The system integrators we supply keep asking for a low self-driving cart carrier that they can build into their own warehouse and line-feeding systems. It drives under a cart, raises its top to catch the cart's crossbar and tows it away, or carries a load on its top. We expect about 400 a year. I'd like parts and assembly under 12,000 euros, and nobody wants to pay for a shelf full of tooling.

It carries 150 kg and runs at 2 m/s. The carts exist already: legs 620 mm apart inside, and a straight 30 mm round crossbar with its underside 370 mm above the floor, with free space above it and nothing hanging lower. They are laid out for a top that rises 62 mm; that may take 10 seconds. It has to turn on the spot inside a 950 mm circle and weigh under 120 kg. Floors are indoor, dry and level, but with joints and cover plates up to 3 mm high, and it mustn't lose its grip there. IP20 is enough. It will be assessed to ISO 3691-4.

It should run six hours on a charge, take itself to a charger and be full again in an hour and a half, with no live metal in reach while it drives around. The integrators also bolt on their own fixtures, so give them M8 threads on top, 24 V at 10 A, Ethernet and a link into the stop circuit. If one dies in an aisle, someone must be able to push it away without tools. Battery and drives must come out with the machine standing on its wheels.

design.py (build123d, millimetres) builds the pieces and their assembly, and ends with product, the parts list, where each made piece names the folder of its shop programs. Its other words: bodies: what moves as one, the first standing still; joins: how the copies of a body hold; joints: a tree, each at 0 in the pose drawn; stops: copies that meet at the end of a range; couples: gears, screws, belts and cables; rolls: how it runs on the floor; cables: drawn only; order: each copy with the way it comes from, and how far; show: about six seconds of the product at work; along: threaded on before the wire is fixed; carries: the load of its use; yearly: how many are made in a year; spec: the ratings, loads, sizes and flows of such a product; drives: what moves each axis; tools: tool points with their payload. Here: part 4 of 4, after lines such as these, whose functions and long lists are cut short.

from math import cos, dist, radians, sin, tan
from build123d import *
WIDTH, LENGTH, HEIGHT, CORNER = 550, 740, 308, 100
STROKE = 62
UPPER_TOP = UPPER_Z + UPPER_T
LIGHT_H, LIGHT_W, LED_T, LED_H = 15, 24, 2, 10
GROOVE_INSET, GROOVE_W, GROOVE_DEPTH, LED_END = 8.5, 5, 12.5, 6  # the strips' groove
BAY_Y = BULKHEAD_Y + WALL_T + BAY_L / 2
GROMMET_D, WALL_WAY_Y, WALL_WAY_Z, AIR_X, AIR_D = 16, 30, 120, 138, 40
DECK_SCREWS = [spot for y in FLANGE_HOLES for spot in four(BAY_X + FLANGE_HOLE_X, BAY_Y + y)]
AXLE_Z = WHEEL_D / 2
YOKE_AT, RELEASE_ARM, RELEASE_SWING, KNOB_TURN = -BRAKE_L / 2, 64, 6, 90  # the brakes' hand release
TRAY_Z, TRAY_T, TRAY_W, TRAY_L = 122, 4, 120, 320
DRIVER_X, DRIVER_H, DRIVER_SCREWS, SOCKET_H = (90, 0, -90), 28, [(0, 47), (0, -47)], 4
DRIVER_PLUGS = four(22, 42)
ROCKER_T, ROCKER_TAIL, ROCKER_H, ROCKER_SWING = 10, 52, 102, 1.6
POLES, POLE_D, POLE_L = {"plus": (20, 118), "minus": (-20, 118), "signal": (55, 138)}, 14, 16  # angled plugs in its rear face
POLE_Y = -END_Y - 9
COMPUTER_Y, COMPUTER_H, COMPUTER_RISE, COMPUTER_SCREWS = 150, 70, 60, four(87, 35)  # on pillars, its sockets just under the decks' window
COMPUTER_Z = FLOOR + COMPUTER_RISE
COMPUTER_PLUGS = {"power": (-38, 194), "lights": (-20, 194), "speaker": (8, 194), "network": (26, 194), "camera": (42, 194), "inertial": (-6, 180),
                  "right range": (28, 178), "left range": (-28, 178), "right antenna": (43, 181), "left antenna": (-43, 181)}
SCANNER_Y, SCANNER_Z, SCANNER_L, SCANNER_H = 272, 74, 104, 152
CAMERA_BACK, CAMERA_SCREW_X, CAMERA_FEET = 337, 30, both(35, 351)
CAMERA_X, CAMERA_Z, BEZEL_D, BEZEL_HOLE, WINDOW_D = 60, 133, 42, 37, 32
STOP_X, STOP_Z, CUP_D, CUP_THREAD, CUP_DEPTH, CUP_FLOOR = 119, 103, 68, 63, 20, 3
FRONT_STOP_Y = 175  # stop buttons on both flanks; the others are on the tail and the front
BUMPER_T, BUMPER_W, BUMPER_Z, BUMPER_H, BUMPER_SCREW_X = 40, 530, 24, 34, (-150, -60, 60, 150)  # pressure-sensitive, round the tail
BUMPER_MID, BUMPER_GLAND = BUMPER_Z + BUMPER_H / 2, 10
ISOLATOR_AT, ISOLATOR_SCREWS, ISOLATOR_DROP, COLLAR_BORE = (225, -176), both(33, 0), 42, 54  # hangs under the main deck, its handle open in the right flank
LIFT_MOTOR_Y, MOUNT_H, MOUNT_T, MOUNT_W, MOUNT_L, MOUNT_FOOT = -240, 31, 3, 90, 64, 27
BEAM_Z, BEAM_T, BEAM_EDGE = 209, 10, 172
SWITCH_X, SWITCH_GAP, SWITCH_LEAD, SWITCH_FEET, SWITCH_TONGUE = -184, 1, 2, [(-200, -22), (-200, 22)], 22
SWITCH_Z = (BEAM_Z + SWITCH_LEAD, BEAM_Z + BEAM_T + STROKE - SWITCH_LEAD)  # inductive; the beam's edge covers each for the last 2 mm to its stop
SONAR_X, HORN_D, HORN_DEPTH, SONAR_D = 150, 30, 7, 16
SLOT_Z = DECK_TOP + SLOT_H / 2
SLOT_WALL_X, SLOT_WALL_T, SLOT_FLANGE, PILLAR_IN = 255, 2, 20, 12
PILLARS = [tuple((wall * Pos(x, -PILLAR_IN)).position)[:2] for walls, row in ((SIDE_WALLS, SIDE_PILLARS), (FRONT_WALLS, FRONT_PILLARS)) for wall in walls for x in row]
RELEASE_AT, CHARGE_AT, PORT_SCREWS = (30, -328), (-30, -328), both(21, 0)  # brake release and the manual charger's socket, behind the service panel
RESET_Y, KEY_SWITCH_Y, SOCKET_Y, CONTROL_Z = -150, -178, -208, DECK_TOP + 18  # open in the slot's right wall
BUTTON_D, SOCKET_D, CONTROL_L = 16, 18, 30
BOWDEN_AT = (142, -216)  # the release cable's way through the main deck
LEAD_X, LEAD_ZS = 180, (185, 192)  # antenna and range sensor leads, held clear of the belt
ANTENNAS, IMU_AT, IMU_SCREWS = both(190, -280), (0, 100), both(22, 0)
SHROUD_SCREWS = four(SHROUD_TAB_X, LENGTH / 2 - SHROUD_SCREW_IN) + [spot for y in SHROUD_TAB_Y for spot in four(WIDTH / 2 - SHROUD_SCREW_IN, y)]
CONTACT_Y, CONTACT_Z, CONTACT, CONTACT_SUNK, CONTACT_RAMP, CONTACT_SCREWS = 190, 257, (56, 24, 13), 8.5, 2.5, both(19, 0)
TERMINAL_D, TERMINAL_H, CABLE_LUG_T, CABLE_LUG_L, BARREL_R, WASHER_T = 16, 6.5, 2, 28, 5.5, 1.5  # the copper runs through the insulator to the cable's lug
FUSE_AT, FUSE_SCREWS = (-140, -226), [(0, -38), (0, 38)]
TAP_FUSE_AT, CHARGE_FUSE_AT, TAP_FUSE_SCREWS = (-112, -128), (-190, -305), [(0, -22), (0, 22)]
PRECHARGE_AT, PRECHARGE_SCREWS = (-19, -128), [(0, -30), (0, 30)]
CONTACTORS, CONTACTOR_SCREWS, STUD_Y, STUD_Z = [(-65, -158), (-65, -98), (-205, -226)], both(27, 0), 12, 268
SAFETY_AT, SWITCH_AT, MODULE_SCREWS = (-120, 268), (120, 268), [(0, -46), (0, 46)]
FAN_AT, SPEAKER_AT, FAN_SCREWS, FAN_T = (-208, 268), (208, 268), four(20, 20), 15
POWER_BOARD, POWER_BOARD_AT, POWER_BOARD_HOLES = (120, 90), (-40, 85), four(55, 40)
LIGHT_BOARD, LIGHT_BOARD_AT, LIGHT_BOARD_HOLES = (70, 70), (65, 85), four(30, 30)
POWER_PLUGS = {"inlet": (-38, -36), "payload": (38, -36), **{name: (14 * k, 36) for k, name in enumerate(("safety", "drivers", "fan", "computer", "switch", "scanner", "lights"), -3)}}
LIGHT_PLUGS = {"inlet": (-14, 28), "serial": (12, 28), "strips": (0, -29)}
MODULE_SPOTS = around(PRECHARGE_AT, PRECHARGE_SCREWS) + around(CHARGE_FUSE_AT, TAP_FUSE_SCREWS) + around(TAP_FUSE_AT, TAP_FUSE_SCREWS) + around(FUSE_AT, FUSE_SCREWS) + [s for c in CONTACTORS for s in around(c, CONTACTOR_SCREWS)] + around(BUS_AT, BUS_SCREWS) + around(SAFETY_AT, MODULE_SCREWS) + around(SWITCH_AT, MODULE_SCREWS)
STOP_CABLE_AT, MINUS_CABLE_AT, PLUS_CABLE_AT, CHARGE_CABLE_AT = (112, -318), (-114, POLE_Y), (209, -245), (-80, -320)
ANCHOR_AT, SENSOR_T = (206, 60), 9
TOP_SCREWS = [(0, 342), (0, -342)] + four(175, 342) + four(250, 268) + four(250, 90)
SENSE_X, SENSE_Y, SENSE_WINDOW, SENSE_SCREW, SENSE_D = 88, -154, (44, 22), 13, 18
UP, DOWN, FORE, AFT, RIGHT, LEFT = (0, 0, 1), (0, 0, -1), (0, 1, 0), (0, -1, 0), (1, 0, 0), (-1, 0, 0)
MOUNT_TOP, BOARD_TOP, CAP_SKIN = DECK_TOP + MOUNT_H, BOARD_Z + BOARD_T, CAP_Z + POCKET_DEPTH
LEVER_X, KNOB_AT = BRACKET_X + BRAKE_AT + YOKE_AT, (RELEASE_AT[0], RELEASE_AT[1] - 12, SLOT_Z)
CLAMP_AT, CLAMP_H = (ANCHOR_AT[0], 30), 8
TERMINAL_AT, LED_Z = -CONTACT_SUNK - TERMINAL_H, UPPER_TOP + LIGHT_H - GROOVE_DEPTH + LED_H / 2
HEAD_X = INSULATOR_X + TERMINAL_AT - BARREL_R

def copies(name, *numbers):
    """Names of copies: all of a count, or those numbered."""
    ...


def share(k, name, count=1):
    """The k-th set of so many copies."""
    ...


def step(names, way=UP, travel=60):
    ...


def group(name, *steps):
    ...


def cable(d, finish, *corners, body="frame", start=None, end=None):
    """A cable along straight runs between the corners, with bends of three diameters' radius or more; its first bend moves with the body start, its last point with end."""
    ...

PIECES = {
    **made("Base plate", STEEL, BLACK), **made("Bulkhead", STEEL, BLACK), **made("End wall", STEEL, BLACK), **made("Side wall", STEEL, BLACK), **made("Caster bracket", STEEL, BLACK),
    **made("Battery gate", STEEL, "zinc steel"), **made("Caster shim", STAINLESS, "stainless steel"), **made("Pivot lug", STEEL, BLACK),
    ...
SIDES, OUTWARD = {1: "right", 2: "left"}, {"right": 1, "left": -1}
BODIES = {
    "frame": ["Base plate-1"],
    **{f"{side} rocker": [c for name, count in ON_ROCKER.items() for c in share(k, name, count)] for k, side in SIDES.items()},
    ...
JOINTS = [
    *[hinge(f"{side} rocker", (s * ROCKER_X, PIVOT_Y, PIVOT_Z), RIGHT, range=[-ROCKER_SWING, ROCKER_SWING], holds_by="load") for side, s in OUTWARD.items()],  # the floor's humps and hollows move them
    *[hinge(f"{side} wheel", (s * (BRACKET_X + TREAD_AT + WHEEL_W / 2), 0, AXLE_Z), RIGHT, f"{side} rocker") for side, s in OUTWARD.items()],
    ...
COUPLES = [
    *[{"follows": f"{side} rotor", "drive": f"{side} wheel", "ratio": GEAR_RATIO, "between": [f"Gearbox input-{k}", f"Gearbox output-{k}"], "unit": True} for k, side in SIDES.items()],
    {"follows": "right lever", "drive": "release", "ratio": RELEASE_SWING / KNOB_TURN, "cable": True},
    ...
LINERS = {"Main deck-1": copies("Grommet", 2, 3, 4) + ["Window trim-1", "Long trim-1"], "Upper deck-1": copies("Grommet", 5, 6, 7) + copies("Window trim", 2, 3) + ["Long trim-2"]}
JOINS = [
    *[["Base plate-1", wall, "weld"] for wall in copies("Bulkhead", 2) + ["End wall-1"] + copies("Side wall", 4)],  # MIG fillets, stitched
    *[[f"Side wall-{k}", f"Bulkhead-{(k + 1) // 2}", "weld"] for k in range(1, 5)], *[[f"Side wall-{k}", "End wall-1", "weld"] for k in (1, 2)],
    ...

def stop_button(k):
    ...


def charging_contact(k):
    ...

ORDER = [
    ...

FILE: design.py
    step("@lift deck", UP, 130), step(copies("Deck screw", len(DECK_SCREWS))),
    group("lift drive", {"put": ["Motor mount-1"]}, step(["Lift motor-1", "Lift motor shaft-1"]), step(copies("Lift motor screw", 4), DOWN), step("Key-5", RIGHT, 10), step("Pulley-5", DOWN), step("Pulley washer-1", DOWN), step("Pulley screw-1", DOWN)),
    step("@lift drive"), {"put": ["Belt-1"], "in_place": "wound"},  # endless: worked over the pulleys' flanges while the drive is lifted loose
    step(copies("Mount screw", 4)), step(copies("Lift nut", 4), UP, 100), step(["Charge socket-1", *copies("Lead holder", 4)]), step(["Release housing-1", "Release knob-1"]), step(copies("Port screw", 4)),
    group("controls", {"put": ["Control wall-1"]}, step(["Reset button-1", "Key switch-1", "Attachment socket-1"], RIGHT), step([*copies("Button nut", 2), "Socket nut-1"], LEFT)),
    step("Inertial sensor-1"), step(copies("Inertial sensor screw", 2)), step(copies("Antenna", 2)), step("Slot side-1"), step("@controls"), step(copies("Slot front", 2)), step(copies("Pillar", len(PILLARS))),
    *[group(f"fascia {k}", {"put": [f"Fascia-{k}"]}, step(f"Panel insert-{k}", AFT), step(f"Range sensor-{k}", FORE)) for k in (1, 2)], step("@fascia 1"), step("@fascia 2"), step(copies("Fascia sleeve", 4)),
    *[group(f"light {k}", {"put": [f"Light band-{k}"]}, step(f"LED strip-{k}")) for k in (1, 2)],
    group("shroud", {"put": ["Shroud-1"]}, *charging_contact(1), *charging_contact(2)),
    group("limit switches", {"put": ["Switch bracket-1"]}, step(copies("Limit switch", 2), RIGHT, 40), step(copies("Switch nut", 1, 3), RIGHT, 20), step(copies("Switch nut", 2, 4), LEFT, 25)),
    group("upper body", {"put": ["Upper deck-1"]}, step(LINERS["Upper deck-1"]), step("@light 1"), step("@light 2"), step("@shroud", UP, 100), step(copies("Shroud screw", len(SHROUD_SCREWS))), step("@limit switches", UP, 100),
          step(["Control fuse-1", "Charge fuse-1", "Precharge unit-1", "Main fuse-1", "Bus block-1", "Safety controller-1", "Ethernet switch-1", "Fan-1", "Speaker-1", "Cable clamp-1", *copies("Contactor", 3)], UP, 100),
          step(copies("Module screw", len(MODULE_SPOTS))), step(copies("Fan screw", 4) + copies("Speaker screw", 4) + copies("Switch bracket screw", 2)),
          step(copies("Standoff", 8)), step(["Power board-1", "Light board-1"]), step(copies("Board screw", 8))),
    step("@upper body", UP, 110), step(copies("Pillar screw", len(PILLARS))), step(copies("Fascia bolt", 4)), step("Service panel-1", AFT), step(copies("Panel screw", 2), AFT), step(copies("Panel knob", 2), AFT),
    group("beam 1", {"put": ["Lift beam-1"]}, step(copies("Guide post", 1, 4), UP, 150)), group("beam 2", {"put": ["Lift beam-2"]}, step(copies("Guide post", 2, 3), UP, 150)),
    step("@beam 1", UP, 220), step("@beam 2", UP, 220), step(copies("Nut screw", 16)), step(copies("Stop washer", 1, 4), RIGHT, 90), step(copies("Stop washer", 2, 3), LEFT, 90), step(copies("Stop screw", 4), DOWN, 80),
    group("skirt", {"put": ["Skirt-1"]}, step("Rating plate-1", AFT), step(copies("Rating screw", 4), AFT), *stop_button(1), step("Tail bumper-1", AFT), step(copies("Bumper screw", 4), FORE)),
    group("front skirt", {"put": ["Front skirt-1"]}, *stop_button(2), *stop_button(3), *stop_button(4), step(copies("Camera bezel", 2), FORE), step(copies("Camera window", 2), AFT)),
    step("@skirt", AFT, 380), step("@front skirt", FORE, 380),  # on the floor: they uncover battery, wheels and casters
    step(copies("Skirt screw", 1, 4, 5, 8), RIGHT, 20), step(copies("Skirt screw", 2, 3, 6, 7), LEFT, 20),
    group("cap", {"put": ["Cap deck-1"]}, step("Cap band-1", DOWN), step(copies("Cart sensor", 2) + ["Sensor junction-1"], DOWN, 90), step(copies("Sensor screw", 6), DOWN)),
    step("@cap", UP, 90), step(copies("Post screw", 4)), step("Top sheet-1"), step(copies("Top screw", len(TOP_SCREWS))), step(copies("Thread plug", 4)),
    group("cart plate", {"put": ["Cart plate-1"]}, step(copies("Catch", 2))), step("@cart plate"), step(copies("Cart plate screw", 4)),
]


def plug(name, dx=0, z=BOARD_TOP):
    return (POWER_BOARD_AT[0] + POWER_PLUGS[name][0] + dx, POWER_BOARD_AT[1] + POWER_PLUGS[name][1], z)


def light_plug(name, z=BOARD_TOP):
    return (LIGHT_BOARD_AT[0] + LIGHT_PLUGS[name][0], LIGHT_BOARD_AT[1] + LIGHT_PLUGS[name][1], z)

# Supply rails
#   battery 26.4 V: key switch > the pack's own contactor > isolator > 100 A fuse > contactors 1 and 2 in series > fused bus block > three drivers (25 A rated, 60 A peak); 25 mm2 to the bus, 6 mm2 on
#   precharge 2.6 A: with contactor 1 closed, the precharge unit bridges contactor 2 for half a second before that closes
#   dock 29 V 40 A: left contact > contactor 3 > main fuse; right contact > minus of the bus block
#   manual charger 29 V 25 A, which needs neither lift nor controller: charge socket > 35 A fuse > main fuse; its minus > bus block
#   control 26.4 V, ahead of the contactors: 25 A fuse > power board > fuses > attachment socket (12 A), computer, safety controller, scanner, the drivers' logic and brakes (3 A)
#   the safety controller's outlet (1.3 A, fused 3 A) also feeds the three contactors' coils, the precharge relay, wheel encoders, inductive sensors, torque-off inputs and reset lamp
#   12 V 3 A from the power board: Ethernet switch, fan, light board and its two LED strips in one chain; 5 V on the light board
#   the boards' fused 26.4 V outlets are JST VH and all 12 V plugs JST XH, so that no lead fits the other rail
# Drivers and inputs
#   each wheel's driver: its motor (21 A, 53 peak) and the motor's Hall sensors, brake (0.5 A) and encoder; the middle driver: lift motor (8 A) and its absolute encoder
#   the cap creeps the last 2 mm to each stop; it sinks at 10 mm/s with the speaker sounding, and backs off when the motor's current rises
#   safety controller, in two channels: the four stop buttons, the tail bumper, the attachment's stop, the scanner, and both wheel encoders, by which it limits the speed and picks the scanner's field;
#     in reverse it allows 0.1 m/s, and nothing while the cart sensors see a crossbar;
#     also limit switches, cart sensors, the brake release's switch and the reset button; it opens contactors 1 and 2 and drops the drivers' torque, and the brakes fall in
#   computer: camera, range sensors, inertial sensor, antennas, speaker, light board; CAN to the drivers and the battery; Ethernet to scanner, safety controller and socket
# A sheathed cable carries its own return, and ends in a keyed plug or ring terminal; plugs, and the ties that bundle the runs every 100 mm, are left out
RED, DARK, GREY, BLUE, YELLOW, ORANGE = "#b3141e rubber", "black rubber", "#8a8d91 rubber", "#2f5d8a rubber", "#e8c413 rubber", "#e07b1a rubber"
BLOCK_TOP, FUSE_TOP, SAFETY_TOP, SCANNER_TOP = UPPER_TOP + 25, UPPER_TOP + 20, UPPER_TOP + 42, SCANNER_Z + SCANNER_H
DRIVER_TOP, DRIVER_END, COMPUTER_TOP = TRAY_Z + TRAY_T + DRIVER_H + SOCKET_H, DRIVER_PLUGS[0][1] + SOCKET_H, COMPUTER_Z + COMPUTER_H + SOCKET_H
SAFETY_REAR, LOW_Z, WORM_END, SENSOR_Z = SAFETY_AT[1] - 40, UPPER_TOP + CLAMP_H, LIFT_MOTOR_Y + 158, CAP_SKIN - SENSOR_T
LED_X, LED_CORES = WIDTH / 2 - GROOVE_INSET - GROOVE_W + LED_T / 2, ((RED, LED_Z + 3), (GREY, LED_Z), (DARK, LED_Z - 3))
CONTROL_END, ISOLATOR_REAR, RELEASE_SIDE, CHARGE_SIDE = SLOT_WALL_X - CONTROL_L, ISOLATOR_AT[1] - 28, RELEASE_AT[0] + 15, CHARGE_AT[0] - 15
(STOP_WAY_X, STOP_WAY_Y), (CHARGE_WAY_X, CHARGE_WAY_Y), WALL_WAY = STOP_CABLE_AT, CHARGE_CABLE_AT, (BAY_Y - WALL_WAY_Y, WALL_WAY_Z)


def pole(name, way):
    """Where the lead leaves a battery plug, to the right (1) or left (-1)."""
    return (POLES[name][0] + way * POLE_D / 2, POLE_Y, POLES[name][1])


def down_to(name, z):
    """The last two corners of a lead that drops from the height z into one of the computer's sockets."""
    return (*COMPUTER_PLUGS[name], z), (*COMPUTER_PLUGS[name], COMPUTER_TOP)


CABLES = [
    # battery, switchgear and charging
    cable(9, RED, pole("plus", 1), (80, POLE_Y, POLES["plus"][1]), (150, POLE_Y, 146), (222, POLE_Y, 146), (222, ISOLATOR_REAR, 146)),
    cable(9, RED, (PLUS_CABLE_AT[0], ISOLATOR_REAR, 140), (*PLUS_CABLE_AT, 140), (*PLUS_CABLE_AT, 262), (130, -290, 262), (-100, -290, 262), (FUSE_AT[0], -248, 262), (FUSE_AT[0], -248, BLOCK_TOP)),
    cable(9, RED, (-135, -203, BLOCK_TOP), (-135, -203, STUD_Z), (-70.4, -172.6, STUD_Z)),
    cable(9, RED, (-65, -140, STUD_Z), (-65, -116, STUD_Z)),
    cable(9, RED, (-65, -80, STUD_Z), (-65, -49, STUD_Z), (-65, -49, BLOCK_TOP)),
    cable(9, DARK, pole("minus", -1), (*MINUS_CABLE_AT, POLES["minus"][1]), (*MINUS_CABLE_AT, 275), (-20, -200, 275), (-20, -33, 275), (-20, -33, BLOCK_TOP)),
    cable(9, RED, (-146, -214, BLOCK_TOP), (-146, -214, STUD_Z), (-199, -214, STUD_Z)),
    cable(9, RED, (-211, -238, STUD_Z), (-HEAD_X, -238, STUD_Z), (-HEAD_X, -150, CONTACT_Z), (-HEAD_X, CONTACT_Y - CABLE_LUG_L, CONTACT_Z)),
    cable(9, DARK, (HEAD_X, CONTACT_Y - CABLE_LUG_L, CONTACT_Z), (HEAD_X, -178, CONTACT_Z), (93, -178, CONTACT_Z), (93, -33, 262), (93, -33, BLOCK_TOP)),
    cable(2.5, RED, (-59, -110, 264), (-24, -120, 264), (-24, -120, BLOCK_TOP)), cable(2.5, RED, (-59, -86, 264), (-15, -108, 264), (-15, -108, BLOCK_TOP)),  # precharge
    cable(4, RED, (CHARGE_SIDE, CHARGE_WAY_Y - 2.3, 183), (CHARGE_WAY_X, CHARGE_WAY_Y - 2.3, 183), (CHARGE_WAY_X, CHARGE_WAY_Y - 2.3, 246), (CHARGE_FUSE_AT[0], -316, 246), (CHARGE_FUSE_AT[0], -316, FUSE_TOP)),
    cable(4, RED, (CHARGE_FUSE_AT[0], -294, FUSE_TOP), (CHARGE_FUSE_AT[0], -294, 248), (-161, -240, 248), (-161, -200, 248), (-147, -200, BLOCK_TOP)),
    cable(4, DARK, (CHARGE_SIDE, CHARGE_WAY_Y + 2.3, 183), (CHARGE_WAY_X, CHARGE_WAY_Y + 2.3, 183), (CHARGE_WAY_X, CHARGE_WAY_Y + 2.3, 252), (-40, -205, 252), (-40, -33, 252), (-40, -33, BLOCK_TOP)),
    cable(3, DARK, pole("signal", 1), (STOP_WAY_X, STOP_WAY_Y + 3.8, 141), (STOP_WAY_X, STOP_WAY_Y + 3.8, 197), (130, -290, 197), (188, -240, 197), (188, KEY_SWITCH_Y, 194), (CONTROL_END, KEY_SWITCH_Y, 194)),
    # drivers, motors, brakes and encoders
    *[cable(5, core, (x + dx, -25, 220), (x + dx, 2, 220), (x + dx, 2, DRIVER_TOP)) for x in DRIVER_X for core, dx in ((RED, -3), (DARK, 3))],
    *[cable(4.5, ORANGE, (x * s, 48, AXLE_Z), (x * s, 74, AXLE_Z), (x * s, 74, 143), (x * s, DRIVER_END, 143), start=f"{side} rocker") for side, s in OUTWARD.items() for x in (69, 74, 79)],  # three phases
    *[cable(3, GREY, (83.5 * s, 48, AXLE_Z), (83.5 * s, 74, AXLE_Z), (104 * s, 74, 143), (104 * s, DRIVER_END, 143), start=f"{side} rocker") for side, s in OUTWARD.items()],  # Hall sensors, five cores
    *[cable(3, DARK, (34 * s, 39, AXLE_Z), (34 * s, 66, AXLE_Z), (57 * s, 66, 147), (57 * s, DRIVER_END, 147), start=f"{side} rocker") for side, s in OUTWARD.items()],
    *[cable(4, GREY, (15 * s, 24, AXLE_Z - 3), (15 * s, 78, AXLE_Z - 3), (62 * s, 78, 138), (62 * s, DRIVER_END, 138), start=f"{side} rocker") for side, s in OUTWARD.items()],
    *[cable(3.5, core, (x, 8, DRIVER_TOP), (x, 8, 245), (x, WORM_END, 245)) for core, x in ((RED, 18), (DARK, 23))],
    cable(4, GREY, (32, 8, DRIVER_TOP), (32, 8, 241), (32, WORM_END, 241)),
    # brake release: the sheath pushes the right lever inward while the core pulls the left one
    cable(5, DARK, (LEVER_X + 2, -RELEASE_ARM, AXLE_Z), (118, -RELEASE_ARM, AXLE_Z), (BOWDEN_AT[0], -122, AXLE_Z), (BOWDEN_AT[0], -235, SLOT_Z), (120, -290, SLOT_Z), (75, RELEASE_AT[1] + 1, SLOT_Z), (RELEASE_AT[0] + 9, RELEASE_AT[1] + 1, SLOT_Z), start="right lever", end="release"),
    {"d": 1.5, "finish": "steel", "through": [["right lever", [LEVER_X - 2, -RELEASE_ARM, AXLE_Z], list(LEFT)], ["left lever", [2 - LEVER_X, -RELEASE_ARM, AXLE_Z], list(LEFT)]]},
    # power board, in and out
    cable(4, RED, (-70, -167, 271), (TAP_FUSE_AT[0], -140, 271), (TAP_FUSE_AT[0], -140, FUSE_TOP)),
    cable(4, RED, (TAP_FUSE_AT[0], -116, FUSE_TOP), (TAP_FUSE_AT[0], -116, 262), (-92, 20, 262), plug("inlet", -3.6, 255), plug("inlet", -3.6)),
    cable(4, DARK, (-74.4, -33, BLOCK_TOP), (-74.4, -33, 250), plug("inlet", 3.6, 250), plug("inlet", 3.6)),
    cable(6, DARK, plug("payload"), plug("payload", z=256), (80, 30, 256), (80, SOCKET_Y, 256), (198, SOCKET_Y, 256), (198, SOCKET_Y, CONTROL_Z - 4.5), (CONTROL_END, SOCKET_Y, CONTROL_Z - 4.5)),
    cable(4, DARK, plug("safety"), plug("safety", z=240), (-80, SAFETY_REAR, 240)),
    cable(4, DARK, plug("drivers"), plug("drivers", z=250), (-68, 8, 250), (-68, 8, DRIVER_TOP)),
    cable(3, DARK, plug("fan"), plug("fan", z=256), (-64, 214, 256), (FAN_AT[0], 214, 256), (FAN_AT[0], 214, 214), (FAN_AT[0], FAN_AT[1] - 25, 214)),
    cable(5, DARK, plug("computer"), plug("computer", z=245), *down_to("power", 245)),
    cable(4, DARK, plug("switch"), plug("switch", z=267), (95, 240, 267), (95, 240, UPPER_TOP + 28)),
    cable(4, DARK, plug("scanner"), plug("scanner", z=250), (-12, 232, 250), (-12, 232, SCANNER_TOP)),
    cable(4, DARK, plug("lights"), plug("lights", z=240), light_plug("inlet", 240), light_plug("inlet")),
    # lights: in at the front strip's right end, round the front, and across the left flank into the rear strip
    cable(3, DARK, light_plug("strips"), light_plug("strips", 245), (65, 176, 245), (244, 176, 226), (244, LED_END - 2, LED_Z), (LED_X, LED_END - 2, LED_Z)),
    *[cable(1.6, core, (-LED_X, LED_END, z), (-LED_X, -LED_END, z)) for core, z in LED_CORES],
    cable(3, GREY, light_plug("serial"), light_plug("serial", 238), *down_to("lights", 238)),
    # stop circuit
    cable(4, YELLOW, (STOP_WAY_X + 1, -325, STOP_Z + 15), (STOP_WAY_X + 1, -325, 130), (STOP_WAY_X + 1, STOP_WAY_Y - 1.5, 152), (STOP_WAY_X + 1, STOP_WAY_Y - 1.5, 277), (108, 140, 277), (-105, 245, 277), (-105, 245, SAFETY_TOP)),
    cable(4, YELLOW, (CONTROL_END, SOCKET_Y + 4, CONTROL_Z + 3), (210, SOCKET_Y + 4, CONTROL_Z + 3), (210, SOCKET_Y + 4, 277), (116, SOCKET_Y + 4, 277), (116, 148, 277), (-105, 265, 277), (-105, 265, SAFETY_TOP)),
    cable(3, YELLOW, (CONTROL_END, RESET_Y, CONTROL_Z - 4), (205, RESET_Y, CONTROL_Z - 4), (205, -190, CONTROL_Z - 4), (205, -190, 277), (121, -190, 277), (121, 156, 277), (-105, 285, 277), (-105, 285, SAFETY_TOP)),
    cable(3, YELLOW, (RELEASE_SIDE, STOP_WAY_Y, 182), (STOP_WAY_X - 3.5, STOP_WAY_Y, 182), (STOP_WAY_X - 3.5, STOP_WAY_Y, 277), (102, 134, 277), (-105, 235, 277), (-105, 235, SAFETY_TOP)),
    cable(4, YELLOW, (230, FRONT_STOP_Y, STOP_Z + 15), (230, FRONT_STOP_Y, 142), (160, FRONT_STOP_Y, 142), (128, *WALL_WAY), (87, *WALL_WAY), (87, WALL_WAY[0], 152), (12, WALL_WAY[0], 152), (12, 181, 166), (12, 181, 232), (-90, 181, 232), (-90, SAFETY_REAR, 232)),
    cable(4, YELLOW, (-230, FRONT_STOP_Y, STOP_Z + 15), (-230, FRONT_STOP_Y, 142), (-125, 325, 142), (-125, 325, STOP_Z + 15)),  # the left button, in series with the front one
    cable(4, YELLOW, (-113, 325, STOP_Z + 15), (-113, 325, 142), (-75, 285, 142), (-62, 212, 152), (-48, 197, 152), (-48, 197, 224), (-84, 197, 224), (-84, SAFETY_REAR, 224)),
    cable(4, YELLOW, (STOP_X, 10 - LENGTH / 2, BUMPER_MID), (STOP_X, -333, BUMPER_MID), (STOP_X, -333, STOP_Z - 15)),  # the tail bumper, in series with the rear button
    cable(4, YELLOW, (-32, 232, SCANNER_TOP), (-32, 232, 264), (-90, 255, 264), (-90, 255, SAFETY_TOP)),
    *[cable(3, YELLOW, (15 * s, 24, AXLE_Z + 3), (15 * s, 71, AXLE_Z + 3), (45 * s, 71, 160), (45 * s, 8, 160), (45 * s, 8, 272), (x - 18, 180, 272), (x - 30, 240, 272), (x - 30, 240, SAFETY_TOP), start=f"{side} rocker")
      for (side, s), x in zip(OUTWARD.items(), (-92, -100))],
    cable(3, YELLOW, (-85, -158, 236), (-119, -158, 236), (-119, SAFETY_REAR, 236)),
    cable(3, YELLOW, (-85, -98, 236), (-113, -98, 236), (-113, SAFETY_REAR, 236)),
    cable(3, YELLOW, (*PRECHARGE_AT, BLOCK_TOP), (*PRECHARGE_AT, 246), (-95, PRECHARGE_AT[1], 246), (-95, SAFETY_REAR, 246)),
    *[cable(2, core, (-205, -206, z), (-205, -182, z), (-107, -182, z), (-107, SAFETY_REAR, z)) for core, z in ((YELLOW, 242), (DARK, 239))],
    cable(4, YELLOW, (-101, SAFETY_REAR, 245), (-101, 10, 245), (-101, 10, DRIVER_TOP)),
    *[cable(4, GREY, (60 * s, -10, DRIVER_TOP), (60 * s, -10, 172), (25 * s, -10, 172), (25 * s, -10, DRIVER_TOP)) for s in (1, -1)],  # logic supply, torque off and CAN from driver to driver
    cable(3, YELLOW, (-BEAM_EDGE - SWITCH_GAP - 32, 0, SWITCH_Z[0]), (-236, 0, SWITCH_Z[0]), (-236, 196, LOW_Z), (-150, 196, LOW_Z), (-150, SAFETY_REAR, LOW_Z)),
    cable(3, YELLOW, (-BEAM_EDGE - SWITCH_GAP - 32, 0, SWITCH_Z[1]), (-236, 0, SWITCH_Z[1]), (-236, 190, SWITCH_Z[1]), (-150, 245, SWITCH_Z[1]), (-150, 245, SAFETY_TOP)),
    # computer and sensors
    cable(4, GREY, (DRIVER_PLUGS[0][0], COMPUTER_Y - 54 - SOCKET_H, 137), (DRIVER_PLUGS[0][0], DRIVER_END, 139)),
    cable(3, GREY, (POLES["signal"][0] + 5, POLE_Y + 4, 143), (134, POLE_Y + 4, 158), (134, -190, 158), (134, -115, 87), (134, -72, 87), (112, -72, 143), (112, -DRIVER_END, 143)),
    cable(5, BLUE, (105, SWITCH_AT[1] - 40, 226), (105, 205, 226), *down_to("network", 226)),
    cable(4, BLUE, (20, 232, SCANNER_TOP), (20, 232, 252), (110, 255, 252), (110, 255, UPPER_TOP + 28)),
    cable(4, BLUE, (130, 245, UPPER_TOP + 28), (130, 245, 267), (102, 180, 267), (102, SOCKET_Y - 4, 267), (210, SOCKET_Y - 4, 267), (210, SOCKET_Y - 4, CONTROL_Z + 3), (CONTROL_END, SOCKET_Y - 4, CONTROL_Z + 3)),
    cable(4, BLUE, (SAFETY_AT[0] + 45, 300, 232), (SWITCH_AT[0] - 35, 300, 232)),
    cable(4, GREY, (72, CAMERA_BACK, CAMERA_Z), (72, 250, CAMERA_Z), (62, 212, 160), *down_to("camera", 160)),
    cable(3, GREY, (-6, IMU_AT[1] + 16, 177), *down_to("inertial", 177)),
    cable(3, DARK, (SPEAKER_AT[0], SPEAKER_AT[1] - 18, LOW_Z), (SPEAKER_AT[0], 210, LOW_Z), (50, 210, LOW_Z), *down_to("speaker", LOW_Z)),
    *[cable(3, DARK, (180 * s, -265, 180), (LEAD_X * s, -200, LEAD_ZS[0]), (LEAD_X * s, 168, LEAD_ZS[0]), *down_to(f"{side} antenna", LEAD_ZS[0])) for side, s in OUTWARD.items()],
    *[cable(3, GREY, (SONAR_X * s, -324, SLOT_Z), (SONAR_X * s, -250, LEAD_ZS[1]), (LEAD_X * s, -190, LEAD_ZS[1]), (LEAD_X * s, 167, LEAD_ZS[1]), *down_to(f"{side} range", LEAD_ZS[1])) for side, s in OUTWARD.items()],
    # cart sensors, and the rolling loop that follows the cap
    cable(3, YELLOW, (SENSE_X, SENSE_Y, SENSOR_Z), (SENSE_X, SENSE_Y, 282), (110, 56, 283), (ANCHOR_AT[0] - 8, 56, 283), body="cap"),
    cable(3, YELLOW, (-SENSE_X, SENSE_Y, SENSOR_Z), (-SENSE_X, SENSE_Y, 282), (100, 64, 283), (ANCHOR_AT[0] - 8, 64, 283), body="cap"),
    {"d": 4, "finish": YELLOW, "through": [["cap", [ANCHOR_AT[0], ANCHOR_AT[1] - 10, 283], list(AFT)], ["frame", [ANCHOR_AT[0], -60, 240], list(DOWN)], ["frame", [ANCHOR_AT[0], -35, LOW_Z], list(FORE)],
                                           *cable(4, YELLOW, (*CLAMP_AT, LOW_Z), (ANCHOR_AT[0], 58, LOW_Z), (238, 78, LOW_Z), (238, 186, LOW_Z), (205, 186, 272), (-120, 255, 272), (-120, 255, SAFETY_TOP))["through"]]},
]

product = {
    "name": "Autonomous cart carrier with a lifting cap",
    "yearly": 400,
    "pieces": PIECES,
    "bodies": BODIES,
    "joins": JOINS,
    "joints": JOINTS,
    "couples": COUPLES,
    "stops": [{"joint": "lift", "at": 0, "between": ["Lift beam-1", "Bush-1"]}, {"joint": "lift", "at": STROKE, "between": ["Stop washer-1", "Bush-5"]},
              *[{"joint": f"{side} rocker", "at": way * ROCKER_SWING, "between": [head, "Bulkhead-2"]} for k, side in SIDES.items() for way, head in zip((-1, 1), share(k, "Rocker stop", 2))]],
    "drives": [
        *[{"joint": f"{side} wheel", "by": [f"Drive motor-{k}", f"Drive rotor-{k}"], "rated": 14, "peak": 36, "speed": 1530, "brake": True} for k, side in SIDES.items()],
        {"joint": "lift", "by": ["Lift motor-1", "Lift motor shaft-1"], "rated": 2600, "peak": 4000, "speed": 10}],
    "rolls": {"along": list(FORE), "wheels": [[f"{side} wheel", f"Tread-{k}"] for k, side in SIDES.items()] + [[f"caster {k}", f"Caster wheel-{k}"] for k in range(1, 5)]},
    "tools": [{"on": "Top sheet-1", "at": [0, 0, HEIGHT], "payload_kg": 150}],
    "carries": [{"on": ["Top sheet-1"], "newtons": 1470}],
    "cables": CABLES,
    "order": ORDER,
    "show": [{"move": {"roll": 500}, "seconds": 1.5}, {"move": {"lift": STROKE}, "seconds": 1.5}, {"light": True, "seconds": 0.5}, {"move": {"roll": 1100}, "seconds": 1.5}, {"move": {"lift": 0}, "seconds": 1.5}],
    "spec": {"size": [WIDTH, LENGTH + BUMPER_T, None], "grams": 108000, "volts": 26.4, "watts": 140, "ip": 20, "run_hours": 6},
}
